Hi, we need a column and boom welding manipulator, 4 m lift by 4 m boom stroke, on a car that runs on floor rails. The buyers are mid-sized shops that make tanks and pressure pipe. They want to carry a submerged arc head over girth and lengthwise seams from 1.0 to 4.4 m above the floor. We expect to sell 60 a year. It's a middle-priced machine: cost matters, but not at the expense of steady welds or safety.

The boom tip has to carry 200 kg. Boom and car must both weld at anything from 0.25 to 1.0 m/min, and a full lift should take under five minutes. The boom must turn 180 degrees either way, but only between jobs. The welder needs at least 80 mm of fine adjustment at the torch, up and down and across. If whatever holds the boom up lets go, it may drop 50 mm at most. Customers have 7 m of headroom and 7 m of floor for track, and want 2.5 m of travel on it. Keep the lot under 6 tonnes, track included. It lives indoors with flux dust and hot work close by. The supply is 400 V, three-phase, 16 A. The welding source is the customer's own, up to 1,000 A, and the wire is 4 mm in 25 kg coils with a 300 mm bore.

We're an ordinary heavy fabrication shop: machining, welding, cutting, sawing, forming and painting in house. Foundries, forges, gear cutters, plastics moulders, heat treaters and the usual drive and electrical dealers are all within reach.

---

### What 200 kg at five metres does

The boom tip works from about 1 m to 5 m from the slew axis. I estimate the boom with its rails, rack and reel frame at 600 kg, centred 1.8 m out at full reach. The load adds 200 kg at 5 m. Slides, head, wire and flux add about 90 kg near 5.2 m. Together that is about 2,550 kg m, or 25 kN m. This moment sizes the rollers, the column, the slewing ring and the car.

### One straight boom, and a counterweight

A telescopic boom would leave less tail behind the column, but it needs a second set of rails and rollers and adds play at the torch. I take one straight box. The price is a tail that stands 5.6 m behind the axis when the boom is in.

Carriage, boom, head and full load weigh about 1,200 kg. Lifted directly they need 11.8 kN, and a size 130 worm reducer gives 12 kN at the sprockets, so almost nothing is left for friction. A 665 kg counterweight inside the column cuts the pull to about 5.3 kN.

### Headroom

At its lowest, the boom's middle is 1,315 mm above the floor. The stroke adds 4,052 mm. The upper roller lugs and buffer take the column's top to 5,887 mm, and the lift drive on it reaches 6,360 mm. The contact tip hangs 425 mm below the boom's middle, so it covers 0.89 to 4.94 m with the height slide centred.

### Boom and column sections

The boom is S355 box, 203 x 305 mm with a 7.9 mm wall. At the front roller it carries about 23 kN m. With a section modulus near 656 cm³ that is about 35 MPa, so stiffness rules. A 2.8 kN end load over 4,565 mm bends the bare box by 4 mm. Our saw takes 6 m, so a 525 mm tail is welded on over a diaphragm, behind the part where the rollers run.

The column is a welded box, 420 x 380 mm with 9.5 mm walls. The same moment stresses it to about 13 MPa. With the carriage at the top, the column's bending lowers the tip by up to 7 mm more. A welded box lets me cut the inspection holes while the walls are flat, and leaves 401 x 361 mm inside for the counterweight. Clear covers of 5 mm polycarbonate close the holes, each on four screws, as the counterweight would shear a hand put through them. The cutting table takes 4 m, so each wall is two plates, with the splices staggered by 325 mm.

### Rollers on soft rails

The carriage is a 25.4 mm plate, 980 x 1,030 mm, with a window in the middle. Its main rollers on the column stand 710 mm apart, so 25 kN m gives 35 kN on each loaded one. On the boom they stand 800 mm apart, and the front one carries 36 kN. A 90 mm roller with 33 mm of contact then presses at about 940 MPa. I put the limit for repeated rolling on this C45 near 990 MPa. Rollers only 500 mm apart on the column would reach 1,100 MPa.

The rails are bright bar, welded on in a jig. The column's end 52 mm below its top plate, 16 mm above the highest rollers' axes, which leaves room to weld the plate. Their main tracks are ground by 0.45 mm after the weldment is straightened, which takes out welding distortion. Eccentric roller studs take up what is left.

### Three drives

- **Lift:** two 16B chains run over 30-tooth sprockets. At 1.4 rpm and 762 mm a turn the speed is 1.07 m/min, so 4 m takes 3.8 minutes. The motor has a spring-applied brake.
- **Boom:** rollers carrying 63 kN in all, at a friction of 0.02, need 1.3 kN. The module 3 pinion gives 108 N m / 30 mm = 3.6 kN, and 1.32 m/min at 50 Hz.
- **Travel:** about 4.7 t on the wheels at 0.02 needs 0.9 kN. The driven axle gives 300 N m / 125 mm = 2.4 kN, and 1.83 m/min.

Boom and travel have inverters for welding speeds. All three use worm reducers.

### If the chains let go

The chains pull on a yoke that holds two pawls clear of toothed racks on the column. When the chains go slack, springs swing the pawls in. The teeth are 15 mm apart, and I expect a catch within 20 mm. A switch at one pawl stops the lowering motor. If one chain breaks, the other carries 11.8 kN, a fifth of its 60 kN strength.

### Turning by hand

A four-point ball ring with an 812 mm outside diameter carries the column. I estimate its friction at 0.4 kN m, which is 80 N at the tip with the boom out. A motor isn't worth its cost for a move between jobs. Two M24 screws lock the slew. The end stop is a peg that swings a pivoted dog, because a fixed stop would take its own width out of the full turn.

The ring's two seats are faced after welding. The highest pull on an inner screw is 4 x 25 / (24 x 0.644) = 6.5 kN, small for M16.

### The car

The gauge is 2,000 mm and the wheelbase 1,950 mm. The column stands toward the tail, with 1,270 mm to the front axle and 680 mm to the rear. This favours work over the nose. With a centred column both distances would be 975 mm. Across the track the axis is 275 mm off the middle, because carriage and boom hang on the other side.

Turned over the tail, the machine has an estimated 1.5 times the weight moment that it needs. Hooks under the rail heads are a second line of defence. Two hooks at 10 kN each, 2.1 m from the rear axle, hold 42 kN m, but only if the floor holds the rails down as firmly. The rails' clips and anchors aren't in the model, and must be sized for this before release. On 6 m rails the car travels 2,892 mm between buffers.

### Torch, wire and current

Two hand-driven slides with M16 x 2 screws give 100 mm of travel in all across, and as much in height. They carry the welding head. Heavier equipment takes their place on the tip plate's four M8 holes. The reel's front frame comes off with four screws to load a coil. Head and reel are insulated from the boom, so the welding current can't return through earth wires.

Two 185 mm² cables share 1,000 A. They run with the control cables through a hanging drag chain beside the column and a second chain along the boom, then inside the boom to its tip.

### How it is made at 60 a year

Nothing here repays press tools. Plates are laser-cut, beams and clear covers sawn, and shafts and cups turned. The counterweight is the exception: 14 equal iron slabs make 840 a year, enough for one sand pattern with 2° of draft. Reducers, ring, rollers, chains, rack and switchgear are bought.

### Assembly and service

1. The car rolls onto its rails from the end, then the track stops are bolted on.
2. Ring and turntable go on. The counterweight slides into the column from below and rests on a transit bar, and the column is bolted down.
3. The top drive follows. The carriage comes with its boom, and its roller lugs close round the column rails.
4. Chains, boom drive, slides, head, reel and cabinet come last. Once the chains carry the counterweight, the transit bar is drawn out and its two holes are covered.

The outer ring screws are retightened through one hole in the turntable, by slewing.

### Check against the brief

- **Strokes:** met, 4,000 mm each under power. The limit switches trip some 26 mm before each end, so both strokes are 4,000 + 2 x 26 = 4,052 mm between the stops. With 4,000 mm there, they would miss by about 50 mm.
- **Seam height:** met, 0.92 to 4.92 m between the limit switches.
- **200 kg at the tip:** bending puts 35 MPa on the boom and 13 MPa on the column, against a yield of 355 MPa. The rails aren't shown to last, as 940 MPa is only 5% below my limit and rests on estimated masses. With weighed masses the pressure must be worked out again, and the rails hardened if it exceeds the limit. The local bending of the boom's 7.9 mm wall is also to be worked out, as its rails sit inboard of the webs. The carriage, tipping margin and rail wear are to be tested.
- **Welding speed:** the top speed is met, 1.32 m/min for the boom and 1.83 for the car. Steadiness at 0.25 m/min is to be tested, as the motors run without feedback.
- **Lift time:** met, 3.8 minutes.
- **Slew:** met, 180° either way.
- **Fine adjustment:** 100 mm on both slides, but missed on high seams, where the handwheels can't be reached from the floor.
- **50 mm drop:** to be tested for slack chains, with 20 mm expected. Missed for a stripped worm wheel: the chains stay taut and the pawls stay out. The manual has the wheel inspected for wear once a year. The carriage also needs a second catch that overspeed trips while the chains are taut; its trip speed and catching load are to be worked out for 50 mm.
- **Headroom, track and travel:** met, 6.36 m, 6 m and 2.84 m between the limit switches.
- **Mass:** met by estimate, 5.0 t.
- **Supply and coil:** met, 400 V at 16 A with 2.5 kW drawn; the pins suit a 300 mm bore.
- **1,000 A:** cable heating in the chains is to be tested.
- **Flux dust and hot work:** not shown. Rollers and slewing ring are sealed and the cabinet is IP55, but the rack, rails and slide screws lie open. They need wipers or covers, and the heat on the cables and flux hose near the torch is to be worked out.
- **Cost:** not costed; bought parts and shop hours must be priced before release.

Other weak spots: the tip can sink by over 10 mm as the boom runs out, and the welder must follow with the handwheel. On a seam 4.4 m up that means climbing, so both slides need motors run from the pendant, and the torch a camera, as the seam can't be seen from the floor. The motors' size, their cables and the camera's place are to be worked out, and the rail pressure again with their weight. The rails are unhardened, with little pressure in reserve. The reel's axis is 1.86 m above the floor at its lowest, which is high for lifting a 25 kg coil. The reel must sit beside the boom, its axis at 1.3 m, on the side away from the column: on the other it would strike the carriage as the boom comes in. The wire's way from there to the head is to be worked out.

### The boom can still run away

The second catch, slide motors with their camera, and lower reel aren't in the model that follows yet. All three guard people, and hold up its release.

design.py (build123d, millimetres) builds the pieces and their assembly, and ends with product, the parts list, where each made piece names the folder of its shop programs. Its other words: bodies: what moves as one, the first standing still; joins: how the copies of a body hold; joints: a tree, each at 0 in the pose drawn; stops: copies that meet at the end of a range; couples: gears, screws, belts and cables; followers: pushed along until they touch; springs: their two ends; cables: drawn only; order: each copy with the way it comes from, and how far; show: about six seconds of the product at work; stands: false if it is held, hung or bolted down; mounted: what a wall, door or bench holds; yearly: how many are made in a year; spec: the ratings, loads, sizes and flows of such a product; drives: what moves each axis; tools: tool points with their payload. Part 1 of 6:

FILE: design.py
"""Column and boom welding manipulator, 4 m x 4 m, on a rail car.

The slew axis is z. The boom and the track run along x; the carriage is on the column's -y face.
"""
import math
from collections import namedtuple

from build123d import *


X, Y, Z = Vector(1, 0, 0), Vector(0, 1, 0), Vector(0, 0, 1)
SIDES = (-1, 1)
UP = (Align.CENTER, Align.CENTER, Align.MIN)
DOWN = (Align.CENTER, Align.CENTER, Align.MAX)

# ---- Stock plate
SHEET_16, SHEET_11, PLATE_5, PLATE_6, PLATE_8 = 1.52, 3.04, 4.76, 6.35, 7.94
PLATE_10, PLATE_13, PLATE_19, PLATE_25 = 9.53, 12.7, 19.05, 25.4

# ---- Standard threads and fasteners, by thread size
PITCH = {4: 0.7, 5: 0.8, 6: 1, 8: 1.25, 10: 1.5, 12: 1.75, 14: 2, 16: 2, 20: 2.5, 24: 3}
FINE = 1.5
CLEAR = {4: 4.5, 5: 5.5, 6: 6.6, 8: 9, 10: 11, 12: 13.5, 14: 16, 16: 17.5, 20: 22}  # ISO 273
HEXAGON = {8: (13, 5.3), 10: (16, 6.4), 12: (18, 7.5), 14: (21, 8.8), 16: (24, 10), 20: (30, 12.5), 30: (46, 18.7)}  # across flats, head
CAP = {4: (7, 3), 5: (8.5, 4), 6: (10, 5), 8: (13, 6), 10: (16, 8), 12: (18, 10), 16: (24, 14)}  # head, key
SUNK_HEAD = 2.24  # ISO 10642 head, in thread diameters
WASHER_M8, WASHER_M16, WASHER_M20, PAD_WASHER = (8.4, 16, 1.6), (17, 30, 3), (21, 37, 3), (11, 34, 3)  # ISO 7089 and 7094
NUT_M10, NYLON_M10, NUT_M16, NUT_M20 = 8.4, (15, 11.4), 14.8, 18
THIN_M16, THIN_M20, THIN_M30 = 8, 10, 15
EDGE = 0.5  # chamfer on turned edges
FACING, RAIL_STOCK = 2.4, 0.45  # milled off the slewing ring's seats and ground off the rails, once they are welded on
Key = namedtuple("Key", "w h length shaft hub")  # DIN 6885 A, with the keyway's depth in shaft and hub
WHEEL_KEY, REDUCER_KEY, SPROCKET_KEY = Key(14, 9, 70, 5.5, 3.8), Key(10, 8, 80, 5, 3.3), Key(16, 10, 40, 6, 4.3)
PINION_KEY, DRIVE_KEY = Key(8, 7, 25, 4, 3.3), Key(8, 7, 50, 4, 3.3)
BUFFER_D, BUFFER_H, BUFFER_M = 50, 30, 10
Tube = namedtuple("Tube", "w h wall")  # corner radius: two walls
PLUG_CAP, PLUG_L = 4, 15
Gland = namedtuple("Gland", "thread flats height cable")  # with the thickest cable that it grips
GLAND_12, GLAND_16, GLAND_20, GLAND_25, GLAND_32 = Gland(12, 15, 21, 7), Gland(16, 19, 23, 10), Gland(20, 25, 27, 13), Gland(25, 30, 30, 17), Gland(32, 41, 39, 25)
GLAND_THREAD = 9
SWITCH_LEAD, MOTOR_LEAD, PENDANT_LEAD, CONTROL_LEAD, WELDING_LEAD = 5, 9, 12, 16, 24  # diameters of the cables
Case = namedtuple("Case", "w h d lugs above below")  # a box for electrics, with its two screws and the glands in its top and its bottom
SCREWS = {  # standard, thread, length; those in turning parts, and all that clamp less than their diameter, go in with thread lock
    "Track stop bolt": ("ISO4017", 20, 60), "Inlet screw": ("ISO4762", 5, 12), "Wheel bearing bolt": ("ISO4017", 14, 35), "Axle set screw": ("ISO4026", 10, 10),
    "Cross tube bolt": ("ISO4017", 10, 65), "Torque plate bolt": ("ISO4017", 8, 25), "Outer ring screw": ("ISO4762", 16, 90), "Inner ring screw": ("ISO4762", 16, 75),
    "Foot bolt": ("ISO4017", 20, 50), "Reducer foot bolt": ("ISO4017", 16, 40), "Sprocket bolt": ("ISO4017", 16, 35), "Pad bolt": ("ISO4017", 10, 50),
    "Lug screw": ("ISO4017", 12, 45), "Pawl set screw": ("ISO4026", 6, 12), "Shelf bolt": ("ISO4017", 8, 25), "Pinion screw": ("ISO4017", 8, 20), "Junction screw": ("ISO4762", 6, 16),
    "Drag chain screw": ("ISO4762", 6, 16), "Rack screw": ("ISO4762", 8, 45), "Boom stop bolt": ("ISO4017", 8, 60), "Type plate screw": ("ISO4762", 4, 8),
    "Post bolt": ("ISO4762", 8, 16), "Spider bolt": ("ISO4017", 8, 20), "Slide base screw": ("ISO10642", 8, 25), "End block screw": ("ISO4762", 6, 50), "Handle set screw": ("ISO4026", 6, 12),
    "Arm flange screw": ("ISO4762", 8, 25), "Arm screw": ("ISO10642", 8, 25), "Trunnion screw": ("ISO4762", 8, 25), "Torch set screw": ("ISO4026", 8, 10), "Hopper bolt": ("ISO4017", 8, 20),
    "Feed motor screw": ("ISO4762", 6, 30), "Motor cap screw": ("ISO4762", 6, 35), "Slide rail screw": ("ISO4762", 5, 16), "Saddle screw": ("ISO4762", 5, 16), "Wall box screw": ("ISO4762", 6, 12), "Port cover screw": ("ISO4762", 5, 12),
    "Cabinet bolt": ("ISO4017", 8, 30), "Panel screw": ("ISO4762", 5, 8), "Earth screw": ("ISO4762", 5, 8)}

# ---- Track: crane rail P38
RAIL_H, RAIL_HEAD, RAIL_FOOT, RAIL_WEB, RAIL_L = 134, 68, 114, 13, 6000
RAIL_SLOPES = (11, 24, 95, 104)  # foot's edge and root, head's root and edge
FISH_HOLES, FISH_Z, FISH_D = (56, 166, 326), 59.5, 24
RAIL_END, TRACK_Y, GAUGE = 1950, -275, 2000
TRACK_STOP = (380, 63.5, 50.8)
STOP_Y = (RAIL_WEB + TRACK_STOP[1]) / 2

# ---- Car
CAR_TAIL, CAR_NOSE, FRAME_Z = -920, 1510, 406
FRAME, CROSS = Tube(152.4, 177.8, 7.938), Tube(152.4, 177.8, 12.7)
CROSS_AT = 350  # the inner beams stand round the slew axis
CAR_L, CAR_W = CAR_NOSE - CAR_TAIL, GAUGE + FRAME.w
DECK_Z, DECK_INSET = FRAME_Z + FRAME.h, 8  # the deck is two plates, as the laser's table is 2 m wide
SEAT_Z, SEAT = DECK_Z + PLATE_10, (1150, 1250)
CAR_RING, CAR_RING_PLAY = (860, 680), 0.2  # it is let into the seat, which is too large for the mill
SEAT_TOP = SEAT_Z + PLATE_25
CABLE_WAY = 120
WHEEL_X = (-680, 1270)  # driven and idle
WHEEL_D, WHEEL_FLANGE, WHEEL_HUB, WHEEL_W = 250, 280, 100, 130
WHEEL_STEPS = (11, 18, 83, 18)  # hub, flange, tread, hub; each flange stands 2 off its rail, for the tolerance of the gauge
AXLE_Z, AXLE_D, AXLE_L, AXLE_FIT, SHAFT_FIT = RAIL_H + WHEEL_D / 2, 50, 305, 0.06, 0.02
AXLE_SEAT, AXLE_STUB, STUB_PIN = (35, 128), (31.3, 59), 27  # diameter and length
CHEEK_HALF, CHEEK_LOW, CHEEK_KNEE, CHEEK_R, CHEEK_HIGH, CHEEK_BORE = 175, -95, (-10, 137), 80, 200, 70
UNIT_SIDE, UNIT_BOLTS, UNIT_FLANGE, UNIT_HUB, UNIT_H = 143, 111, 18, 112, 40  # UCF210
UNIT_RING, UNIT_GAP, UNIT_TOP, UNIT_GRUB, UNIT_GRUBS = 62.5, 3, 54.6, 45.6, (-60, 60)
SPACER_D, SPACER_L = 62, FRAME.w / 2 + PLATE_19 + UNIT_GAP - WHEEL_W / 2 - 0.15
HOOK_AT, HOOK_LOW, HOOK_HIGH, HOOK_NECK, HOOK_ROOM, HOOK_JAW = 150, 34, 240, 28, (80, 52), 90
CROSS_TUBE_D, CROSS_TUBE_WALL, CROSS_TUBE_AT = 50.8, 9.525, 285
TRAVEL_DRIVE_AT = 220  # from the far rail
TORQUE_PLATE = [(-70, -70), (70, -70), (70, 40), (-CROSS_AT - WHEEL_X[0], 120), (-CROSS_AT - WHEEL_X[0], FRAME_Z - AXLE_Z), (-215, FRAME_Z - AXLE_Z), (-215, 120), (-70, 40)]
INLET_X, INLET_PLATE, INLET_FLANGE, INLET_SCREWS, INLET_D, INLET_BACK = CAR_TAIL + 30, (140, 130), 75, 60, 58, 55  # CEE 16 A
TRACK_ENDS, HOOK_FACE = (RAIL_END - RAIL_L, RAIL_END), HOOK_AT + PLATE_19
TRAVEL = tuple(end - s * (TRACK_STOP[0] + BUFFER_H + HOOK_FACE) - x for s, end, x in zip(SIDES, TRACK_ENDS, WHEEL_X))

# ---- Worm gearmotors, with IEC frame 80 motors
Reducer = namedtuple("Reducer", "centres width radius barrel worm shaft circle ratio key")
TRAVEL_REDUCER = Reducer(75, 112, 86, 42, 30, 35, 115, 600, REDUCER_KEY)
BOOM_REDUCER = Reducer(63, 104, 72, 38, 26, 25, 95, 200, DRIVE_KEY)
LIFT_REDUCER = Reducer(130, 180, 170, 50, 48, 55, 0, 1000, SPROCKET_KEY)
FIRST_STAGE, SLEEVE_WALL, SLEEVE_PROUD, RUN = 70, 8, 4, 0.1
MOTOR_D, MOTOR_FLANGE, MOTOR_BODY, MOTOR_COWL, MOTOR_SHAFT, MOTOR_RPM = 156, 120, 175, 62, 19, 1400
MOTOR_CORE, MOTOR_BOX, MOTOR_BOX_TOP, MOTOR_BOX_AT, MOTOR_FINS = (74, 100), 98, 124, 102, 24
BRAKE_D, BRAKE_L = 103, 50
FOOT, FOOT_T, FOOT_BOLTS, LIFT_COLLAR = (250, 270), 22, (200, 228), 70

# ---- Slew: four-point ball ring 010.30.710 to JB/T 2300, with plain holes outside and tapped holes inside
RING_Z, RING_OUT, RING_RACE, RING_IN, RING_H, RING_STEP = SEAT_TOP - FACING, 812, 710, 608, 80, 10
RING_CIRCLES, RING_SCREWS, RING_BALL, PILOT_PLAY = (776, 644), 24, 30, 0.4
TABLE_RING, ACCESS_D, ACCESS_AT = (700, 480), 28, 75  # each outer screw is retightened through one hole, by slewing
TABLE_Z, TABLE_HALF, TABLE_FRONT, TABLE_CORNER = RING_Z + RING_H + PLATE_25 - FACING, 430, -570, 60
LOCKS, LOCK_M, LOCK_TIP, LOCK_THREAD, LOCK_HEAD = [(-335, -440), (335, -440)], 24, (19, 12), 170, (32, 46)
LOCK_BAR, LOCK_BAR_L, LOCK_BAR_AT, LOCK_TURNS = 12.5, 240, 208, (75, 35)
PEG_R, PEG_D, PEG_L, PEG_M, PEG_THREAD = 425, 32, 98, 20, 25
DOG_Y, DOG_L, DOG_T, DOG_PLAY, DOG_SCREW = 520, 110, PLATE_25, 0.3, (16, 60, 12, 18)  # on a shoulder screw to ISO 7379
DOG_H = DOG_SCREW[1] - DOG_PLAY
DOG_SWING = 19.5  # it yields to the peg until just past 180 degrees
DOG_STOP, STOP_LUG = 60, 60  # from the pivot to the buffers, and the side of the square lug behind each
PLATFORM_ARM, PLATFORM_X, PLATFORM_Y, TRAY = Tube(50.8, 50.8, 3.175), 275, (300, 1290), (590, 840)
Socket = namedtuple("Socket", "thread d h mouth")
WELDING_SOCKET, SOURCE_SOCKET, SOCKET_THREAD, SOCKET_NUT = Socket(32, 44, 60, 16), Socket(20, 26, 35, 14), 20, 8  # they look outward from under the tray
SOCKET_PLATE, SOCKET_Y, SOCKETS, SOURCE_AT = (2 * PLATFORM_X - PLATFORM_ARM.w, 70), 1270, (-135, -205), 20

# ---- Column
FLANGE_Z, FLANGE = TABLE_Z + PLATE_25, (720, 580)
FLANGE_BOLTS = [(a * x, b * y) for x, y in ((315, 240), (268, 83), (110, 245)) for a in SIDES for b in SIDES]
FOOT_Z = FLANGE_Z + PLATE_25
COLUMN_W, COLUMN_D, WALL = 420, 380, PLATE_10
ROOM_W, ROOM_D = COLUMN_W - 2 * WALL, COLUMN_D - 2 * WALL
FACE_SPLICE, SIDE_SPLICE = 2625, 2300  # each wall is two plates, as the laser's table is 4 m long
PORT_D, PORT_LOWEST, PORT_FIRST, PORT_PITCH, PORTS = 110, 110, 505, 600, 8  # they show the counterweight and its chains
PORT_COVER, COVER_SCREWS = (150, 150, 5), 126  # clear sheet, which keeps hands away from the counterweight
TRANSIT_AT, OUTLET_AT = 3955, 85  # a bar through the side walls carries the counterweight in transit, and until the chains are pinned
ISOLATOR, STOP_STATION = Case(100, 140, 85, (124, 0), [(0, GLAND_16)], [(0, GLAND_16)]), Case(68, 68, 53, (92, 0), [(0, GLAND_12)], [])
WALL_BOXES, WALL_BOX_Z = (-70, 70), 1450  # main switch and emergency stop, on the column's back at hand height
GUIDE_W, GUIDE_T = 44.45 - RAIL_STOCK, 38.1
GUIDE_X, FRONT_Y = COLUMN_W / 2 + GUIDE_W, -COLUMN_D / 2
GUSSET, GUSSET_TOE, GUSSET_BACK = (95, 310), 25, 190
STROKE, LIFT_DOWN, BOOM_OUT = 4052, 400, 500  # between the stops; the limit switches leave 4000
LIFT, REACH = (-LIFT_DOWN, STROKE - LIFT_DOWN), (BOOM_OUT - STROKE, BOOM_OUT)

# ---- Carriage: places on its plate count from the middle
CARRIAGE, CARRIAGE_CORNER, WINDOW, CARRIAGE_R = (980, 1030), 105, (430, 650), 25
CARRIAGE_Z = FOOT_Z + BUFFER_H + LIFT_DOWN + CARRIAGE[1] / 2
CARRIAGE_GAP = 58
BACK_Y = FRONT_Y - CARRIAGE_GAP
PLATE_Y = BACK_Y - PLATE_25
Roller = namedtuple("Roller", "d width flange collar collar_l stud stud_l offset")  # eccentric studs, with a key socket in each end
MAIN, GUIDE, ROLLER_GAP = Roller(90, 35, 47, 35, 29, 30, 63, 1), Roller(52, 24, 36, 24, 18, 20, 41, 0.5), 0.8
ROLLER_PRELOAD = 0.02  # set by the eccentrics; the lift's main roller behind the pinion shaft is locked first, and the others are set to it
CUP_D, CUP_BORE, CUP_FLOOR, RAIL_CLEAR = 101.6, 70, 30, 2
LIFT_CUP_X, LIFT_CUP_Z, LIFT_CUP_L = GUIDE_X + MAIN.d / 2, 355, CARRIAGE_GAP - RAIL_CLEAR
LIFT_LUG, LIFT_LUG_Z, LIFT_LUG_SCREWS = (76.2, 148), 452, 48
LIFT_LUG_X = GUIDE_X + RAIL_CLEAR + PLATE_25 / 2
LIFT_STUDS = (CARRIAGE_GAP - GUIDE.d / 2, CARRIAGE_GAP + GUIDE_T + GUIDE.d / 2)
LUG_M, LUG_THREAD = 12, 22
STIFFENER, STIFFENER_TOE, STIFFENER_HOLE = (860, 110), (60, 40), 38  # along the top and the bottom bar, between the lugs' screws

# ---- Top drive
TOP_Z = CARRIAGE_Z + LIFT_LUG_Z + LIFT_LUG[0] / 2 + LIFT[1] + BUFFER_H
COLUMN_L = TOP_Z - FOOT_Z
GUIDE_L = COLUMN_L - 52  # the rails end 16 above the highest rollers' axes, clear of the top plate's weld
TOP_HALF, TOP_BACK, TOP_EAR, TOP_BUFFER_Y, TOP_CHAIN_D = 235, 300, (300, -80), -120, 64
STOOL_LEG, STOOL_X, STOOL = (200, 85), 70, (280, 270)
EYE, EYE_HOLE, EYE_AT = (110, 55), 45, (205, 90)
CHAIN_PITCH, CHAIN_ROLLER, CHAIN_PIN, CHAIN_X, CHAIN_D = 25.4, 15.88, 8.4, 165, 24  # ISO 606 16B-1
CHAIN_WIDTHS, CHAIN_PLATE, CHAIN_PINS, CHAIN_DRAWN = (17.02, 25.45), (21, 3.1), (8.28, 36.1), 3  # inside and over an inner link; so many pitches of each end are pieces
TEETH, SPROCKET_T, SPROCKET_TIP, SPROCKET_HUB, SPROCKET_L = 30, 16.2, 255, 100, 50
SPROCKET_R = CHAIN_PITCH / 2 / math.sin(math.pi / TEETH)
STOOL_Z = TOP_Z + PLATE_19 + STOOL_LEG[1]
SPROCKET_Z = STOOL_Z + PLATE_19 + LIFT_REDUCER.centres + LIFT_REDUCER.barrel
SPROCKET_SEAT, END_WASHER_D = CHAIN_X - SPROCKET_T / 2, 80
ANCHOR_M, ANCHOR_THREAD, ANCHOR_HEAD, ANCHOR_FLATS, ANCHOR_PIN = 20, 90, (30, 40), (25, 28), 116

# ---- Counterweight
SLAB, SLABS, SLAB_DRAFT, SLAB_R, TIE_M, TIE_X, TIE_L = (374, 330, 50), 14, 2, 6, 20, 70, 810
WEIGHT_Z = FOOT_Z + 195 + LIFT[1]
WEIGHT_TOP = WEIGHT_Z + PLATE_25 + SLABS * SLAB[2]
PAD_D, PAD_H, PAD_RAMP, PAD_PLAY = 76, 30, 7, 2.5  # the play and the ramps take the pads over the welded box's seams
PADS = [(a * (ROOM_W - PAD_D - 2 * PAD_PLAY) / 2, b * (ROOM_D - PAD_D - 2 * PAD_PLAY) / 2) for a in SIDES for b in SIDES]

# ---- Fall arrest: if the chains go slack, two pawls catch the carriage within 20 mm, and let go of a switch that stops the motor
# Places on a pawl count from its pin, toward the column and up.
PAWL_X, PAWL_Y, PAWL_Z, PAWL_SWING, PAWL_PIN, PAWL_PLAY = 196, BACK_Y + 22, 470, 4, 20, 0.5
YOKE, YOKE_V, YOKE_U = (2 * PAWL_X + PLATE_19, 38.1), 85, -2 * SPROCKET_R - PAWL_Y
PAWL_BACK, PAWL_FRONT, PAWL_LOW, PAWL_STOP_V = BACK_Y - PAWL_Y, 18, -124, -70
CATCH_H, CATCH_DEPTH, CATCH_PITCH, CATCH_LAND, CATCH_TEETH = 14, 6, 15, 3, 138  # each rack is two lengths
CATCH_L, PAWL_NOSE = CATCH_TEETH * CATCH_PITCH, FRONT_Y - CATCH_H + CATCH_DEPTH - PAWL_Y - 0.4
CATCH_Z = CARRIAGE_Z + PAWL_Z + PAWL_LOW - 1.5 - (LIFT_DOWN // CATCH_PITCH + 5) * CATCH_PITCH
PAWL_LUG_R, PIN_HEAD, CLIP = 24, (28, 5), (19, 1.3, 3)  # DIN 471 groove and land
CIRCLIP = (1.2, 4, 2.6, 3.6)  # thickness, lugs, width and gap
PIN_GRIP = PLATE_19 + 2 * (PAWL_PLAY + PLATE_13) + 0.8
PLUNGER_V, PLUNGER_D, PLUNGER_L, PLUNGER_PLAY, PLUNGER_GUIDE = -90, 16, 50, 0.06, 60
HOUSING_M, HOUSING_NECK, HOUSING, HOUSING_FLATS = 24, 22, (36, 70), 30
PAWL_SPRING = (1.6, 14, 14, 70, 35)  # wire, outside, coils, free and fitted length

# ---- Boom
BOOM, BOOM_TAIL, BOOM_TIP = Tube(203.2, 304.8, 7.938), -2060, 4465
BOOM_MAIN = 6000  # the saw's longest; a short tail is welded on over a diaphragm
BOOM_BACK = -370
BOOM_Y, BOOM_TOP = BOOM_BACK - BOOM.w / 2, CARRIAGE_Z + BOOM.h / 2
WAY_W, WAY_H, WAY_INSET, WAY_FROM, WAY_TO = 38.1, 31.75 - RAIL_STOCK, 16, -1950, 4030
WAY_Y, WAY_Z = BOOM_BACK - WAY_INSET, BOOM.h / 2 + WAY_H
BOOM_CUP_X, BOOM_CUP_Z, BOOM_CUP_L = 400, WAY_Z + MAIN.d / 2, PLATE_Y - WAY_Y - RAIL_CLEAR
BOOM_LUG, BOOM_LUG_X, BOOM_LUG_SCREWS = (95.25, 203), 270, 70
BOOM_LUG_Z = WAY_Z + RAIL_CLEAR + PLATE_25 / 2
BOOM_STUDS = (PLATE_Y - WAY_Y - GUIDE.d / 2, PLATE_Y - WAY_Y + WAY_W + GUIDE.d / 2)
RIB = [(0, 290), (60, 290), (104, 265), (104, 170), (56, 150)]  # upper half
RIB_X = BOOM_CUP_X + CUP_D / 2 + PLATE_19
MODULE, PINION_TEETH, BACKLASH = 3, 20, 0.2  # rack and pinion
RACK, RACK_TEETH, RACK_Z, RACK_SCREWS, RACK_SCREW_AT, RACK_HOLE = 30, 450, 100, 15, 12, 10
RACK_L, PINION_R = RACK_TEETH * math.pi * MODULE, MODULE * PINION_TEETH / 2
RACK_X = BOOM_LUG_X - 60 * math.pi * MODULE
RACK_HOLES = [(k + 0.5) * RACK_L / RACK_SCREWS for k in range(RACK_SCREWS)]
LEDGE, RACK_GAP = (25.4, 19.05), 3  # the rack stands off the wall, and is set parallel to the rail in its wide holes
PINION_Y, PINION_Z = BOOM_BACK + RACK_GAP + RACK - MODULE + PINION_R, RACK_Z + 1
BEARING, BEARING_RACE, BEARING_SHOULDER, BEARING_SEAT = (25, 52, 15), 33.6, 46, 25.01  # 6205 on a k6 seat
SHAFT_MID, SHAFT_L, SHAFT_WASHER, PINION_SPACER_D = 31.75, 488, 34, 32
SHAFT_LOW = BOOM_LUG_Z + PLATE_25 / 2 - PINION_Z
SHAFT_HIGH = CARRIAGE[1] / 2 + PLATE_13 - SLEEVE_PROUD - 1 - PINION_Z
SHELF, SHELF_SLOT, SHELF_CORNER = 144, 46, 32
BOOM_STOP, BOOM_STOP_Z, BOOM_STOP_SCREWS = (80, 38.1, 50.8), -60, 44
BOOM_STOPS = (-RIB_X - REACH[1] - BOOM_STOP[0] / 2, RIB_X - REACH[0] + BOOM_STOP[0] / 2)
END_INSET, DIAPHRAGM_PLAY, DIAPHRAGM_HOLE = 3, 0.6, (120, 200)
TYPE_PLATE, TYPE_AT, TYPE_SCREWS = (115, 50), (4205, -110), 100

# ---- Limit switches
SWITCH_M, SWITCH_L, SWITCH_TIP, SWITCH_OUT, SWITCH_PUSH = 16, 110, 9, 12, 3
STRIKER = (120, 40, 22)  # foot, crest, height
LIFT_SWITCHES, BOOM_SWITCHES = [(100, -400), (-100, 400)], [(-400, -115), (400, 20)]
SLACK_SWITCH, SWITCH_TRIP = (-PAWL_X, PAWL_Z - 50), 1
SLACK_PUSH = SWITCH_TRIP + 0.5  # set just past its trip point, it opens even if the pawl lands on a tooth's crest
SWITCH_BRACKET, BRACKET_Y, BRACKET_Z, BRACKET_SWITCH = (110, 38.1, 12.7), 55, 158, BUFFER_H + STRIKER[0] / 2  # on the far rail's hooks

# ---- Torch slides: u along the slide, from its middle
SLIDE_Y, SLIDE_STROKE, SLIDE_W, SLIDE_HOLES = -445, 100, 152.4, (124, 68)
SLIDE_T = 12.5  # the base is ground flat for its rails
SLIDE_SET = 38  # the base's screws stand off its middle, so that the side slide clears the cables
HEAD_Y = SLIDE_Y + SLIDE_SET
SADDLE, SADDLE_GAP, END_BLOCK, END_SCREWS = (110, 44.45), 2.3, (19.05, 38.1), 44
SLIDE_GAP, SLIDE_AXIS = SADDLE[0] + SLIDE_STROKE, 22
SLIDE_L, SLIDE_H = SLIDE_GAP + 2 * END_BLOCK[0], SLIDE_T + SADDLE_GAP + SADDLE[1]
PROFILE, PROFILE_WAIST, PROFILE_PITCH, PROFILE_HOLE, PROFILE_V = (SLIDE_GAP - 2, 20, 17.5), 14.6, 60, (6, 9.5, 8.5), 53  # profile rail size 20
RUNNER, RUNNER_BLOCK, RUNNER_GAP, RUNNER_SCREWS, RUNNER_THREAD = (92.2, 44, 30), 65.2, 4.6, (50, 32), 6  # its long ball carriage
SADDLE_RIB, SADDLE_WING, SADDLE_SINK = 56, SADDLE_GAP + SADDLE[1] - RUNNER[2], (10, 5.5)
HAND_HOLE = (112, 96)  # in the tip plate, under the slide's base, to thread the cables
SCREW_M, SCREW_THREAD, SCREW_COLLAR, SCREW_JOURNAL, SCREW_NUT, SCREW_GRUB = 16, 157, (22, 5), (11.96, 62), 44, 18
SLIDE_BUSH, REEL_BUSH = (12, 18, 20, 24, 3), (25, 32, 25, 39, 3.5)  # bore, outside, length, flange and its thickness
HANDWHEEL_D, HANDWHEEL_HUB, HANDWHEEL_T, KNOB_D = 190, (36, 35), 22, 58
SLIDE_X = BOOM_TIP + PLATE_19
ARM_X, ARM, ARM_L, ARM_SCREWS = SLIDE_X + 2 * SLIDE_H + PLATE_13, 101.6, 280, 70
ARM_BORE, ARM_SLIT, SLIT_DISC, CLAMP_AT = (45, 200), (3, 32), 125, (80, -37)
CLAMP_M, CLAMP_NUT, CLAMP_ROD, CLAMP_FLATS = 12, (60, 62), 200, (50, 20)
TRUNNION, TRUNNION_NECK, TRUNNION_FLANGE, TRUNNION_SCREWS = (38, 130), 46, (82, 10), 46
SLEEVE, SLEEVE_FLANGE, SLEEVE_FIT = (44.9, 135), (56, 6), 0.04

# ---- Welding head: places count from the arm's end
HEAD_X, HEAD_BOX, HEAD_AT, HEAD_LOW = ARM_X + ARM_L, (150, 110, 210), 85, -75
FEED_FLANGE, FEED_SCREWS = 8, 92
MOTOR_INSULATOR, SCREW_INSULATOR = 6, (6.6, 10, 14, 14, 2)  # they part the earthed motor from the live gear case
FEED_MOTOR, FEED_CAP, FEED_AT, FEED_ROLL, PRESS_ROLL, ROLL_W = (110, 160), 30, 150, 60, 50, 24
WIRE_D, WIRE_Y = 4, -HEAD_BOX[1] / 2 - 19
WIRE_X = FEED_AT + (FEED_ROLL + WIRE_D) / 2
TORCH_D, TORCH_TOP, TORCH_L, TIP_M, TIP_L = 22, -45, 190, 12, 45
TORCH_CLAMP_Z, TORCH_LUG_Z, TORCH_LUG, NOZZLE, HOPPER, HOPPER_BOLTS = -60, -120, (70, 12, 28), (56, 80), (220, 170, 130, 36), (30, 100)
FLUX_VALVE, VALVE_SPINDLE, VALVE_LEVER = (40, 20), (10, 12), (4, 14, 60)

# ---- Wire reel
REEL_X, REEL_Z, REEL_R, HOOP_D, HOOP_WALL, REEL_W, REEL_TURN = 4192, 2260, 247, 25.4, 1.6, 115, 23
SPOKES, SPOKE_W, SPOKE_FLARE, SPIDER_HUB = 4, 30, 34, 120
COIL_BORE, COIL_PIN, COIL_PIN_L = 298, 15.875, REEL_W - PLATE_6  # for a 25 kg coil of wire with a bore of 300
COIL_PINS = COIL_BORE - COIL_PIN
REEL_HUB, REEL_SEAT = (60, 140), (22, 28)  # depth of the bushes' seats, and the bore between them
POST, POST_LOW, POST_HIGH, POST_SCREWS, POST_ACCESS = Tube(76.2, 50.8, 4.763), -90, 60, (-50, 70), 20
SPINDLE_M, SPINDLE_STUD, SPINDLE_COLLAR, SPINDLE_PLAY, KNOB_M, KNOB_THREAD = 16, 80, (38, 13), 0.05, 12, 28
INSULATOR = (22, 25, 38, 4)  # shank and its length, flange and its thickness
DRAG_WASHER, DRAG_SPRING, REEL_KNOB = (50, 5), (2.5, 33, 3, 32, 18), (56, 24)
REEL_Y = BOOM_BACK - INSULATOR[3] - SPINDLE_COLLAR[1] - REEL_BUSH[4]

# ---- Drag chains. The links that never reach the bend are pieces; the rest of each chain is drawn as a cable
LINK, LINK_H, LINK_W, LINK_WALL, LINK_PIN, LINK_BAR = 67, 58, 74, 4, 20, (18, 4)
TONGUE, TONGUE_AT, TONGUE_SCREWS = (50, 5), 60, 30  # the foot of an end bracket
LANE, LAYER = 13.5, 16.2  # four cables lie so far from the middle: the welding leads side by side, the others above and below them
DRAG_Y, DRAG_ARM_X, DRAG_ARM = -526, -185, Tube(50.8, 50.8, 4.763)
DRAG_TRAY, DRAG_TRAY_X, DRAG_TRAY_Z = Tube(76.2, 101.6, 6.35), (-580, -25), 505
TROUGH, TROUGH_X = Tube(88.9, 44.45, 4.763), (-2000, 700)
DRAG_Z = BOOM_TOP + TROUGH.wall + LINK_H / 2
Run = namedtuple("Run", "fixed rise links bend radius moving")  # along the travel, and across it from the moving strand
BOOM_RUN = Run(DRAG_TRAY_X[0] + TONGUE[0] / 2 - TONGUE_AT, CARRIAGE_Z + DRAG_TRAY_Z + (DRAG_TRAY.h + LINK_H) / 2 - DRAG_Z, 11, -1880, 140, 605)
GROMMETS, GROMMET = (920, 990), (50, 42, 58, 3)
HANG_X, HANG_Y, HANG_Z, HANG_BAR = -420, -42, 380, (63.5, 25.4)
HANG_RUN = Run(3645, 240, 0, 1500, 120, CARRIAGE_Z + HANG_Z - TONGUE_AT)
HANG_POST_L, HANG_ARM_L = HANG_Y - LINK_H / 2 - BACK_Y, -HANG_X - COLUMN_W / 2 + LINK_W / 2
JUNCTION = Case(120, 120, 60, (0, 200), [(-36, GLAND_25), (5, GLAND_16), (40, GLAND_20)], [(22 * k, GLAND_12) for k in range(-2, 3)])
JUNCTION_AT = (-410, 50)
GLAND_Y, TIP_GLANDS = -548, [(-124, GLAND_32), (-72, GLAND_32), (-25, GLAND_16), (110, GLAND_20)]  # welding leads, feed motor and pendant
LEAD_AT, LEAD_COIL = (4552, -600), (280, 14, 3)  # the pendant's lead is 8 m long, so that it reaches the floor with the boom up
PENDANT, PENDANT_AT = (130, 60, 320), (5000, -680)  # it lies on the floor

# ---- Cabinet: places count from the middle of its back, across and up
CABINET, CABINET_AT, CABINET_WALL, CABINET_LIP, DOOR_T = (750, 900, 230), (-50, 590, 2645), 1.5, 25, 20
CABINET_BOLTS, CABINET_ARM, CABINET_ARM_L = (580, 690), Tube(63.5, 63.5, 9.525), 730
PANEL, STANDOFF = (660, 800), (20, 15)  # the standoffs are bedded in sealant over the holes in the back
PANEL_Z = CABINET_WALL + STANDOFF[1] + SHEET_11
HINGE_X, HINGE_Y, KNUCKLE, HINGE_PIN = 384, 330, (14, 30), 6
BUTTONS, BUTTON_M, MUSHROOM, DOOR_LOCK = [(20, 80), (20, -45), (20, -170), (-228, 140)], 22, (40, 32), (-356, -45)
GLANDS = {"supply": (-220, GLAND_16), "stop": (-185, GLAND_12), "travel": (-150, GLAND_16), "tail switch": (-120, GLAND_12), "nose switch": (-90, GLAND_12),
          "source": (-55, GLAND_16), "carriage": (-15, GLAND_25), "boom": (30, GLAND_16)}
GLAND_DEPTH, GLAND_PLATE = 70, 5
TOP_GLAND, EARTH_SCREW, EARTH_LUG, DOOR_STUD, CABINET_STUD = -240, (200, -360), (5.3, 11, 1), (330, -360), (150, -425)
DOOR_LOOP = (330, -260, 180)  # the door's wires hang along the hinge, and twist there as it opens
DIN_L, DIN_ROWS, DIN_SCREWS = 560, (60, -110, -280), 520  # EN 60715, 35 x 7.5
DUCT, DUCT_ROWS, DUCT_SLOT, DUCT_SCREWS = (620, 44, 60), (145, -25, -195), 20, 580
INVERTER, INVERTER_X, INVERTER_Y, INVERTER_SCREWS = (108, 160, 140), (-220, -100), 290, 180
TRANSFORMER, TRANSFORMER_AT, TRANSFORMER_SCREWS = (120, 100, 110), (160, 280), 140
GEAR = {  # width, height, depth, row, places along it
    "Circuit breaker": (54, 85, 70, 0, (-220, -160, -100)), "Motor protector": (45, 90, 90, 0, (-40,)), "Phase relay": (22.5, 85, 90, 0, (20,)),
    "Control fuse": (18, 85, 65, 0, (60,)), "Feed fuse": (18, 85, 65, 0, (80,)), "Rectifier": (40, 90, 100, 0, (120,)), "Feed controller": (70, 90, 100, 0, (200,)),
    "Contactor": (45, 77, 86, 1, (-220, 0, 60, 120)), "Safety relay": (22.5, 90, 110, 1, (-140,)), "Weld contactor": (45, 77, 86, 1, (200,)),
    "Terminal block": (300, 50, 45, 2, (-80,)), "Earth bar": (80, 40, 30, 2, (160,))}

# ---- Holes. Each row is cut into its piece below, and made by its program.
Holes = namedtuple("Holes", "kind d points face depth blind pitch", defaults=(False, None))


def top(z):
    return Plane.XY.offset(z)


def grid(a, b):
    return [(i * a / 2, j * b / 2) for i in SIDES for j in SIDES]


def pair(a, x=0, y=0):
    return [(x + i * a / 2, y) for i in SIDES]


def circle(d, count, start=0):
    return [(d / 2 * math.cos(a), d / 2 * math.sin(a)) for a in (math.radians(start + 360 * k / count) for k in range(count))]


def lugs_of(case, x=0, y=0):
    return [(x + s * case.lugs[0] / 2, y + s * case.lugs[1] / 2) for s in SIDES]


def through(t, *rows):
    """Holes right through a plate that lies on z = 0: kind, diameter, points and, for a fine thread, its pitch."""
    return [Holes(kind, d, points, top(t), t, False, *pitch) for kind, d, points, *pitch in rows]


def port_holes(*heights):
    """Ports in a wall of the column, each with the threads for its cover."""
    return through(WALL, ("cut", PORT_D, [(0, z) for z in heights]), ("tap", 5, [(x, z + y) for z in heights for x, y in grid(COVER_SCREWS, COVER_SCREWS)]))


def front(y):
    return Plane.XZ.offset(-y)


def back(y):
    return Plane((0, y, 0), x_dir=X, z_dir=Y)  # its second coordinate is -z


def end(x):
    return Plane.YZ.offset(x)


def underside(z):
    return Plane((0, 0, z), x_dir=X, z_dir=-Z)  # its second coordinate is -y


MIDDLE = [(0, 0)]
GRUB_FACES = [Plane(Rot(0, 0, angle) * front(-UNIT_RING / 2).location) for angle in UNIT_GRUBS]
BOOM_SHELF_SCREWS = [p for k, p in enumerate(circle(BOOM_REDUCER.circle, 8)) if k in (0, 4, 5, 7)]
PORT_AT = [PORT_LOWEST] + [PORT_FIRST + k * PORT_PITCH for k in range(PORTS)]
CAR_CLAMPS, RING_CLAMPS = circle(838, 4, 45), circle(520, 4, 45)  # they hold the rings on the mill, and lie under the turntable
OUTER_SCREWS, INNER_SCREWS = circle(RING_CIRCLES[0], RING_SCREWS, 180 / RING_SCREWS), circle(RING_CIRCLES[1], RING_SCREWS)
LIFT_LUG_HOLES = [(a * LIFT_LUG_X, b * LIFT_LUG_Z + c * LIFT_LUG_SCREWS / 2) for a in SIDES for b in SIDES for c in SIDES]
BOOM_LUG_HOLES = [(a * BOOM_LUG_X + c * BOOM_LUG_SCREWS / 2, b * BOOM_LUG_Z) for a in SIDES for b in SIDES for c in SIDES]
LIFT_CUPS, BOOM_CUPS = grid(2 * LIFT_CUP_X, 2 * LIFT_CUP_Z), grid(2 * BOOM_CUP_X, 2 * BOOM_CUP_Z)
JUNCTION_HOLES = lugs_of(JUNCTION, *JUNCTION_AT)
WALL_BOX_HOLES = [p for case, x in zip((ISOLATOR, STOP_STATION), WALL_BOXES) for p in lugs_of(case, -x, WALL_BOX_Z - FOOT_Z)]
LOW_BUFFERS, TOP_BUFFERS = pair(400, y=BACK_Y - PLATE_25 / 2), pair(2 * LIFT_LUG_X, y=TOP_BUFFER_Y)
STOP_SCREWS = [p for x in BOOM_STOPS for p in pair(BOOM_STOP_SCREWS, x, BOOM_STOP_Z)]
DIN_HOLES = [p for y in DIN_ROWS for p in pair(DIN_SCREWS, y=y)]
DUCT_HOLES = [p for y in DUCT_ROWS for p in pair(DUCT_SCREWS, y=y)]
INVERTER_HOLES = [(x, INVERTER_Y + s * INVERTER_SCREWS / 2) for x in INVERTER_X for s in SIDES]
TRANSFORMER_HOLES = pair(TRANSFORMER_SCREWS, *TRANSFORMER_AT)
GLAND_HOLES = [*[Holes("tap", gland.thread, [(x, GLAND_DEPTH)], front(-CABINET[1] / 2), GLAND_PLATE) for x, gland in GLANDS.values()],
               Holes("tap", GLAND_16.thread, [(TOP_GLAND, -GLAND_DEPTH)], back(CABINET[1] / 2), GLAND_PLATE)]
TONGUE_X = BOOM_RUN.moving + TONGUE_AT
SADDLE_AXIS = SLIDE_AXIS - SADDLE_GAP - SADDLE[1] / 2
SADDLE_HOLES, BASE_HOLES = grid(*SLIDE_HOLES[::-1]), [(u - SLIDE_SET, v) for u, v in grid(*SLIDE_HOLES)]
PROFILE_HOLES = pair(PROFILE_PITCH) + pair(3 * PROFILE_PITCH)
PROFILE_SCREWS, SADDLE_SCREWS = ([(u, v + s * PROFILE_V) for s in SIDES for u, v in points] for points in (PROFILE_HOLES, grid(*RUNNER_SCREWS)))


def lug_holes(size, studs, screws):
    return [Holes("ream", GUIDE.collar, [(0, y) for y in studs], top(PLATE_25 / 2), PLATE_25), Holes("tap", LUG_M, pair(screws), front(0), LUG_THREAD, True)]


HOLES = {
    "track_stop": [Holes("tap", 20, [(x, 0) for x in FISH_HOLES], front(-TRACK_STOP[1] / 2), TRACK_STOP[1]), Holes("tap", BUFFER_M, MIDDLE, end(TRACK_STOP[0]), 20, True)],
    "switch_bracket": [Holes("tap", SWITCH_M, [(BRACKET_SWITCH, 0)], top(SWITCH_BRACKET[2] / 2), SWITCH_BRACKET[2])],
    "tail_deck": through(PLATE_10, ("cut", CABLE_WAY, MIDDLE)),
    "ring_seat": through(PLATE_25, ("cut", CAR_RING[0] + CAR_RING_PLAY, MIDDLE), ("tap", DOG_SCREW[2], [(0, DOG_Y)])),
    "car_ring": through(PLATE_25, ("cut", CAR_RING[1], MIDDLE), ("drill", CLEAR[6], CAR_CLAMPS)) + through(PLATE_25 - FACING, ("tap", 16, OUTER_SCREWS)),
    "table_ring": through(PLATE_25, ("cut", TABLE_RING[1], MIDDLE), ("drill", CLEAR[6], RING_CLAMPS)) + through(PLATE_25 - FACING, ("drill", CLEAR[16], INNER_SCREWS)),
    "wheel_cheek": through(PLATE_19, ("cut", CHEEK_BORE, MIDDLE), ("tap", 14, grid(UNIT_BOLTS, UNIT_BOLTS))),
    "torque_plate": through(PLATE_10, ("cut", 60, MIDDLE), ("cut", 10, circle(TRAVEL_REDUCER.circle, 4, 45))),
    "inlet_plate": through(PLATE_5, ("cut", INLET_D - 8, MIDDLE), ("tap", 5, grid(INLET_SCREWS, INLET_SCREWS))),
    "drive_axle": [Holes("drill", 10.2, [(0, AXLE_L + AXLE_SEAT[1] + AXLE_STUB[1] - STUB_PIN)], end(AXLE_STUB[0] / 2), AXLE_STUB[0])],
    "cross_tube": [Holes("drill", 10.2, [(0, s * (GAUGE / 2 - (AXLE_L / 2 + AXLE_SEAT[1] + AXLE_STUB[1] - STUB_PIN))) for s in SIDES], end(CROSS_TUBE_D / 2), CROSS_TUBE_D)],
    "turntable": through(PLATE_25, ("cut", CABLE_WAY, MIDDLE), ("cut", ACCESS_D, circle(RING_CIRCLES[0], 1, ACCESS_AT)), ("tap", 20, FLANGE_BOLTS), ("tap", LOCK_M, LOCKS), ("tap", PEG_M, [(0, -PEG_R)]),
                         ("drill", CLEAR[16], INNER_SCREWS)),
    "lock_screw": [Holes("ream", LOCK_BAR - 0.03, [(0, LOCK_BAR_AT)], end(LOCK_HEAD[0] / 2), LOCK_HEAD[0])],
    "stop_dog": [Holes("drill", DOG_SCREW[0] + 0.5, [(0, DOG_T / 2)], front(0), DOG_H)],
    "stop_lug": through(PLATE_19, ("tap", BUFFER_M, MIDDLE)),
    "socket_plate": through(PLATE_6, ("cut", WELDING_SOCKET.thread + 0.5, [(x, 0) for x in SOCKETS]), ("cut", SOURCE_SOCKET.thread + 0.5, [(SOURCE_AT, 0)])),
    "foot_flange": through(PLATE_25, ("drill", CLEAR[20], FLANGE_BOLTS), ("tap", BUFFER_M, LOW_BUFFERS)),
    "lower_front_wall": port_holes(*[z for z in PORT_AT if z < FACE_SPLICE]),
    "upper_front_wall": port_holes(*[z - FACE_SPLICE for z in PORT_AT if z > FACE_SPLICE]),
    "lower_back_wall": through(WALL, ("cut", GROMMET[0], [(0, OUTLET_AT)]), ("tap", 6, WALL_BOX_HOLES)),
    "upper_side_wall": port_holes(TRANSIT_AT - SIDE_SPLICE),
    "port_cover": through(PORT_COVER[2], ("drill", CLEAR[5], grid(COVER_SCREWS, COVER_SCREWS))),
    "top_plate": through(PLATE_19, ("cut", TOP_CHAIN_D, pair(2 * CHAIN_X)), ("tap", BUFFER_M, TOP_BUFFERS)),
    "stool_plate": through(PLATE_19, ("tap", 16, grid(*FOOT_BOLTS[::-1]))),
    "lifting_eye": through(PLATE_19, ("cut", EYE_HOLE, [(0, EYE[1])])),
    "sprocket_washer": through(PLATE_8, ("cut", CLEAR[16], MIDDLE)),
    "cabinet_arm": [Holes("tap", 8, [(CABINET_AT[1] - COLUMN_D / 2 + s * CABINET_BOLTS[0] / 2, -CABINET_ARM.w * 0.6) for s in SIDES], underside(0), CABINET_ARM.wall)],
    "hanging_chain_arm": [Holes("tap", 6, pair(TONGUE_SCREWS, HANG_ARM_L - LINK_W / 2), top(HANG_BAR[1] / 2), HANG_BAR[1])],
    "hanging_chain_post": [Holes("tap", 6, pair(TONGUE_SCREWS), end(HANG_POST_L), 14, True)],
    "weight_slab": [Holes("drill", CLEAR[TIE_M], pair(2 * TIE_X), top(SLAB[2]), SLAB[2])],
    "weight_plate": through(PLATE_25, ("drill", CLEAR[20], pair(2 * TIE_X)), ("tap", ANCHOR_M, pair(2 * CHAIN_X)), ("tap", 10, PADS)),
    "chain_anchor": [Holes("drill", CHAIN_PIN, [(0, ANCHOR_PIN)], end(ANCHOR_FLATS[0] / 2), ANCHOR_FLATS[0])],
    "carriage_plate": through(PLATE_25, ("cut", CUP_BORE, LIFT_CUPS + BOOM_CUPS), ("drill", CLEAR[LUG_M], LIFT_LUG_HOLES + BOOM_LUG_HOLES), ("tap", 6, JUNCTION_HOLES),
                              ("tap", SWITCH_M, [*LIFT_SWITCHES, *BOOM_SWITCHES, SLACK_SWITCH]), ("tap", HOUSING_M, pair(2 * PAWL_X, y=PAWL_Z + PLUNGER_V), FINE)),
    "carriage_stiffener": through(PLATE_19, ("cut", STIFFENER_HOLE, [(-BOOM_LUG_X, PLATE_Y - PINION_Y)])),
    "lift_roller_lug": lug_holes(LIFT_LUG, LIFT_STUDS, LIFT_LUG_SCREWS),
    "boom_roller_lug": lug_holes(BOOM_LUG, BOOM_STUDS, BOOM_LUG_SCREWS),
    "pinion_lug": lug_holes(BOOM_LUG, BOOM_STUDS, BOOM_LUG_SCREWS) + [Holes("pocket", BEARING_SHOULDER, [(0, PLATE_Y - PINION_Y)], top(PLATE_25 / 2), PLATE_25),
                                                                       Holes("bore", BEARING[1] - SHAFT_FIT, [(0, PLATE_Y - PINION_Y)], top(PLATE_25 / 2), BEARING[2], True)],
    "drive_shelf": through(PLATE_13, ("drill", CLEAR[8], BOOM_SHELF_SCREWS)),
    "pinion_washer": through(PLATE_5, ("cut", CLEAR[8], MIDDLE)),
    "pawl": through(PLATE_19, ("ream", PAWL_PIN, MIDDLE)),
    "pawl_lug": through(PLATE_13, ("ream", PAWL_PIN, MIDDLE)) + [Holes("tap", 6, [(0, PLATE_13 / 2)], front(-PAWL_LUG_R), PAWL_LUG_R - PAWL_PIN / 2 + 1)],
    "chain_yoke": [Holes("drill", ANCHOR_M + 1, pair(2 * CHAIN_X, YOKE[0] / 2), top(YOKE[1] / 2), YOKE[1])],
    "drag_chain_tray": [Holes("tap", 6, [(TONGUE[0] / 2, s * TONGUE_SCREWS / 2) for s in SIDES], top(DRAG_TRAY.h / 2), DRAG_TRAY.wall)],
    "drag_chain_trough": through(TROUGH.wall, ("drill", CLEAR[6], [(TONGUE_X, s * TONGUE_SCREWS / 2) for s in SIDES])),
    "boom_tube": [Holes("tap", 6, [(TONGUE_X, DRAG_Y - BOOM_Y + s * TONGUE_SCREWS / 2) for s in SIDES], top(BOOM.h / 2), BOOM.wall),
                  Holes("flat", GROMMET[0], [(x, DRAG_Y - BOOM_Y) for x in GROMMETS], top(BOOM.h / 2), BOOM.wall),
                  Holes("tap", 8, [(x, -z) for x, z in STOP_SCREWS] + [(REEL_X, -z) for z in POST_SCREWS], back(BOOM.w / 2), BOOM.wall),
                  Holes("tap", 4, pair(TYPE_SCREWS, *TYPE_AT), front(-BOOM.w / 2), BOOM.wall)],
    "rack_ledge": [Holes("tap", 8, [(x, RACK_GAP + RACK_SCREW_AT - LEDGE[0] / 2) for x in RACK_HOLES], top(LEDGE[1] / 2), LEDGE[1])],
    "tip_plate": through(PLATE_19, ("tap", 8, [(SLIDE_Y - BOOM_Y + v, u) for u, v in BASE_HOLES]), *[("tap", gland.thread, [(GLAND_Y - BOOM_Y, z)], FINE) for z, gland in TIP_GLANDS]),
    "boom_stop": [Holes("drill", CLEAR[8], pair(BOOM_STOP_SCREWS, BOOM_STOP[0] / 2), top(BOOM_STOP[2] / 2), BOOM_STOP[2])],
    "type_plate": through(SHEET_16, ("cut", CLEAR[4], pair(TYPE_SCREWS))),
    "slide_base": through(SLIDE_T, ("sink", 8, BASE_HOLES), ("tap", 6, grid(SLIDE_GAP + END_BLOCK[0], END_SCREWS)), ("tap", 5, PROFILE_SCREWS)),
    "slide_end_block": [Holes("ream", SLIDE_BUSH[1], [(0, SLIDE_AXIS - END_BLOCK[1] / 2)], top(END_BLOCK[0] / 2), END_BLOCK[0]),
                        Holes("drill", CLEAR[6], pair(END_SCREWS), back(END_BLOCK[1] / 2), END_BLOCK[1])],
    "slide_saddle": [Holes("flat", 18, [(0, SADDLE_AXIS)], end(SADDLE[0] / 2), SADDLE[0] - SCREW_NUT, True),
                     Holes("flat", 26, [(0, -SADDLE_AXIS)], Plane((-SADDLE[0] / 2, 0, 0), x_dir=Y, z_dir=-X), 9, True),
                     Holes("tap", SCREW_M, [(0, -SADDLE_AXIS)], Plane((9 - SADDLE[0] / 2, 0, 0), x_dir=Y, z_dir=-X), SCREW_NUT - 9),
                     Holes("tap", 8, SADDLE_HOLES, top(SADDLE[1] / 2), SADDLE_WING), Holes("drill", CLEAR[5], SADDLE_SCREWS, top(SADDLE[1] / 2), SADDLE_WING),
                     Holes("flat", SADDLE_SINK[0], SADDLE_SCREWS, top(SADDLE[1] / 2), SADDLE_SINK[1], True)],
    "arm_flange": through(PLATE_13, ("drill", CLEAR[8], SADDLE_HOLES)) + [Holes("sink", 8, grid(ARM_SCREWS, ARM_SCREWS), underside(0), PLATE_13)],
    "head_arm": [Holes("flat", ARM_BORE[0], MIDDLE, end(ARM_L), ARM_BORE[1], True), Holes("drill", CLEAR[CLAMP_M], [(ARM_L - CLAMP_AT[0], CLAMP_AT[1])], top(ARM / 2), ARM),
                 Holes("tap", 8, grid(ARM_SCREWS, ARM_SCREWS), Plane((0, 0, 0), x_dir=Y, z_dir=-X), 16, True)],
    "head_trunnion": [Holes("drill", CLEAR[8], grid(TRUNNION_SCREWS, TRUNNION_SCREWS), top(TRUNNION[1] + HEAD_AT - SLEEVE_FLANGE[1]), TRUNNION_FLANGE[1])],
    "reel_post": [Holes("drill", POST_ACCESS, [(z, 0) for z in POST_SCREWS], top(POST.h / 2), POST.wall),
                  Holes("drill", CLEAR[8], [(z, 0) for z in POST_SCREWS], underside(-POST.h / 2), POST.wall), Holes("drill", INSULATOR[0], [(REEL_Z - CARRIAGE_Z, 0)], top(POST.h / 2), POST.h)],
    "reel_spider": through(PLATE_6, ("cut", REEL_HUB[0] + 0.4, MIDDLE), ("cut", CLEAR[8], circle(COIL_PINS, SPOKES))),
    "coil_pin": [Holes("tap", 8, MIDDLE, top(COIL_PIN_L), 18, True)],
    "mounting_panel": through(SHEET_11, ("cut", CLEAR[8], grid(*CABINET_BOLTS)), ("tap", 5, DIN_HOLES + DUCT_HOLES + INVERTER_HOLES + TRANSFORMER_HOLES + [EARTH_SCREW])),
}


# ---- Turned pieces: the outside and the bore, each as (diameter, length) from z = 0 up; a third number is the pitch of a thread.
def relief(d, pitch):
    return d - math.ceil(1.5 * pitch), 2 * pitch


def threaded(d, length, pitch=None):
    """A thread that starts at the low end and runs out in a relief groove."""
    pitch = pitch or PITCH[d]
    return [(d, length - 2 * pitch, pitch), relief(d, pitch)]


def cup(length):
    return [(CUP_D - 1.6, length)], [(CUP_BORE, length - CUP_FLOOR), (MAIN.collar, CUP_FLOOR)]

TURNED = {
    "wheel": (list(zip((WHEEL_HUB, WHEEL_FLANGE, WHEEL_D, WHEEL_HUB), WHEEL_STEPS)), [(AXLE_D, WHEEL_W)]),
    "wheel_spacer": ([(SPACER_D, SPACER_L)], [(AXLE_D + 0.2, SPACER_L)]),
    "idle_axle": ([(AXLE_D - AXLE_FIT, AXLE_L)], []),
    "drive_axle": ([(AXLE_D - AXLE_FIT, AXLE_L), (AXLE_SEAT[0] - SHAFT_FIT, AXLE_SEAT[1]), AXLE_STUB], []),
    "lock_screw": ([LOCK_TIP, *threaded(LOCK_M, LOCK_THREAD), LOCK_HEAD], []),
    "lock_bar": ([(LOCK_BAR, LOCK_BAR_L)], []),
    "stop_peg": ([*threaded(PEG_M, PEG_THREAD), (PEG_D, PEG_L)], []),
    "weight_pad": ([(PAD_D, PAD_H)], [(CLEAR[10], PAD_H)]),
    "chain_anchor": ([*threaded(ANCHOR_M, ANCHOR_THREAD), ANCHOR_HEAD], []),
    "lift_roller_cup": cup(LIFT_CUP_L),
    "boom_roller_cup": cup(BOOM_CUP_L),
    "pawl_pin": ([(PAWL_PIN - 0.05, CLIP[2]), CLIP[:2], (PAWL_PIN - 0.05, PIN_GRIP), PIN_HEAD], []),
    "pawl_plunger": ([(PLUNGER_D - PLUNGER_PLAY, PLUNGER_L)], []),
    "plunger_housing": ([*threaded(HOUSING_M, HOUSING_NECK, FINE), HOUSING], [(PLUNGER_D, PLUNGER_GUIDE), (PLUNGER_D - 0.5, PLUNGER_L + PAWL_SPRING[4] - PLATE_25 + HOUSING_NECK - PLUNGER_GUIDE)]),
    "pinion": ([(2 * (PINION_R + MODULE), RACK)], [(BEARING[0], RACK)]),
    "pinion_spacer": ([(PINION_SPACER_D, SHAFT_LOW - BEARING[2] - RACK)], [(BEARING[0] + 0.1, SHAFT_LOW - BEARING[2] - RACK)]),
    "pinion_shaft": ([(BEARING[0] - SHAFT_FIT, SHAFT_LOW - BEARING[2] - 1), (BEARING_SEAT, BEARING[2]), (SHAFT_MID, SHAFT_HIGH - SHAFT_LOW), (BOOM_REDUCER.shaft - SHAFT_FIT, SHAFT_L - SHAFT_HIGH)], [(8, 18, PITCH[8])]),
    "lead_screw": ([*threaded(SCREW_M, SCREW_THREAD), SCREW_COLLAR, SCREW_JOURNAL], []),
    "clamp_nut": ([CLAMP_NUT], [(CLAMP_M + 2, CLAMP_NUT[1] - 30), (CLAMP_M, 30, PITCH[CLAMP_M])]),
    "insulating_sleeve": ([SLEEVE, SLEEVE_FLANGE], [(TRUNNION[0] - SLEEVE_FIT, SLEEVE[1] + SLEEVE_FLANGE[1])]),
    "head_trunnion": ([TRUNNION, (TRUNNION_NECK, HEAD_AT - SLEEVE_FLANGE[1] - TRUNNION_FLANGE[1]), TRUNNION_FLANGE], []),
    "reel_hub": ([REEL_HUB], [(REEL_BUSH[1], REEL_SEAT[0]), (REEL_SEAT[1], REEL_HUB[1] - 2 * REEL_SEAT[0]), (REEL_BUSH[1], REEL_SEAT[0])]),
    "reel_spindle": ([*threaded(SPINDLE_M, SPINDLE_STUD), SPINDLE_COLLAR, (REEL_BUSH[0] - SPINDLE_PLAY, REEL_HUB[1] + 2 * REEL_BUSH[4] + DRAG_WASHER[1] + DRAG_SPRING[4]), *threaded(KNOB_M, KNOB_THREAD - 6)[::-1]], []),
    "spindle_insulator": ([(INSULATOR[0] - 0.1, INSULATOR[1]), INSULATOR[2:]], [(SPINDLE_M + 0.2, INSULATOR[1] + INSULATOR[3])]),
    "drag_washer": ([DRAG_WASHER], [(REEL_BUSH[0] + 0.2, DRAG_WASHER[1])]),
    "reel_knob": ([REEL_KNOB], [(KNOB_M, REEL_KNOB[1], PITCH[KNOB_M])]),
    "panel_standoff": ([STANDOFF], [(CLEAR[8], STANDOFF[1])]),
}
Keyway = namedtuple("Keyway", "key d z")
KEYWAYS = {
    "idle_axle": [Keyway(WHEEL_KEY, AXLE_D, AXLE_L / 2)],
    "drive_axle": [Keyway(WHEEL_KEY, AXLE_D, AXLE_L / 2), Keyway(REDUCER_KEY, AXLE_SEAT[0], AXLE_L / 2 + TRAVEL_DRIVE_AT)],
    "pinion_shaft": [Keyway(PINION_KEY, BEARING[0], RACK / 2), Keyway(DRIVE_KEY, BOOM_REDUCER.shaft, SHAFT_L - 35)],
}
CHAMFERS = {"weight_pad": PAD_RAMP}  # outside, where they are larger than usual
FLATS = {  # across flats, and how far down from the top end
    "stop_peg": (27, 14), "chain_anchor": ANCHOR_FLATS, "plunger_housing": (HOUSING_FLATS, 14), "clamp_nut": CLAMP_FLATS}


# ======================================================================== Features

def cut_holes(rows):
    """Cuts rows of holes into the part that is being built. A blind thread has its core drilled three pitches deeper."""
    for row in rows:
        d = CLEAR[row.d] if row.kind == "sink" else row.d
        with Locations(row.face), Locations(*row.points):
            Cylinder(d / 2, row.depth, align=DOWN, mode=Mode.SUBTRACT)
            if row.kind == "sink":
                Cone(d / 2, SUNK_HEAD * row.d / 2, (SUNK_HEAD * row.d - d) / 2, align=DOWN, mode=Mode.SUBTRACT)
            if row.kind == "tap" and row.blind:
                Cylinder((d - PITCH[d]) / 2, row.depth + 3 * PITCH[d], align=DOWN, mode=Mode.SUBTRACT)


def contour(steps, bore=False, broken=EDGE):
    """The (diameter, z) corners of a row of steps, with every edge that stands out broken."""
    points, z, way = [], 0, -1 if bore else 1
    for k, (d, length, *pitch) in enumerate(steps):
        for other, at, into in ((k - 1, z, 1), (k + 1, z + length, -1)):
            step = way * (d - steps[other][0]) / 2 if 0 <= other < len(steps) else d
            sharp = bore and pitch or EDGE / 4 < step <= EDGE  # a tapped mouth, a circlip's groove or a reamer's end
            edge = 0 if sharp else min(0.7 * pitch[0] if pitch else broken, step)
            points += [(d - 2 * way * edge, at), (d, at + into * max(edge, EDGE))][::into] if edge > 0 else [(d, at)]
        z += length
    return [p for k, p in enumerate(points) if not k or math.dist(p, points[k - 1]) > 1e-6]


def length_of(steps):
    return sum(step[1] for step in steps)
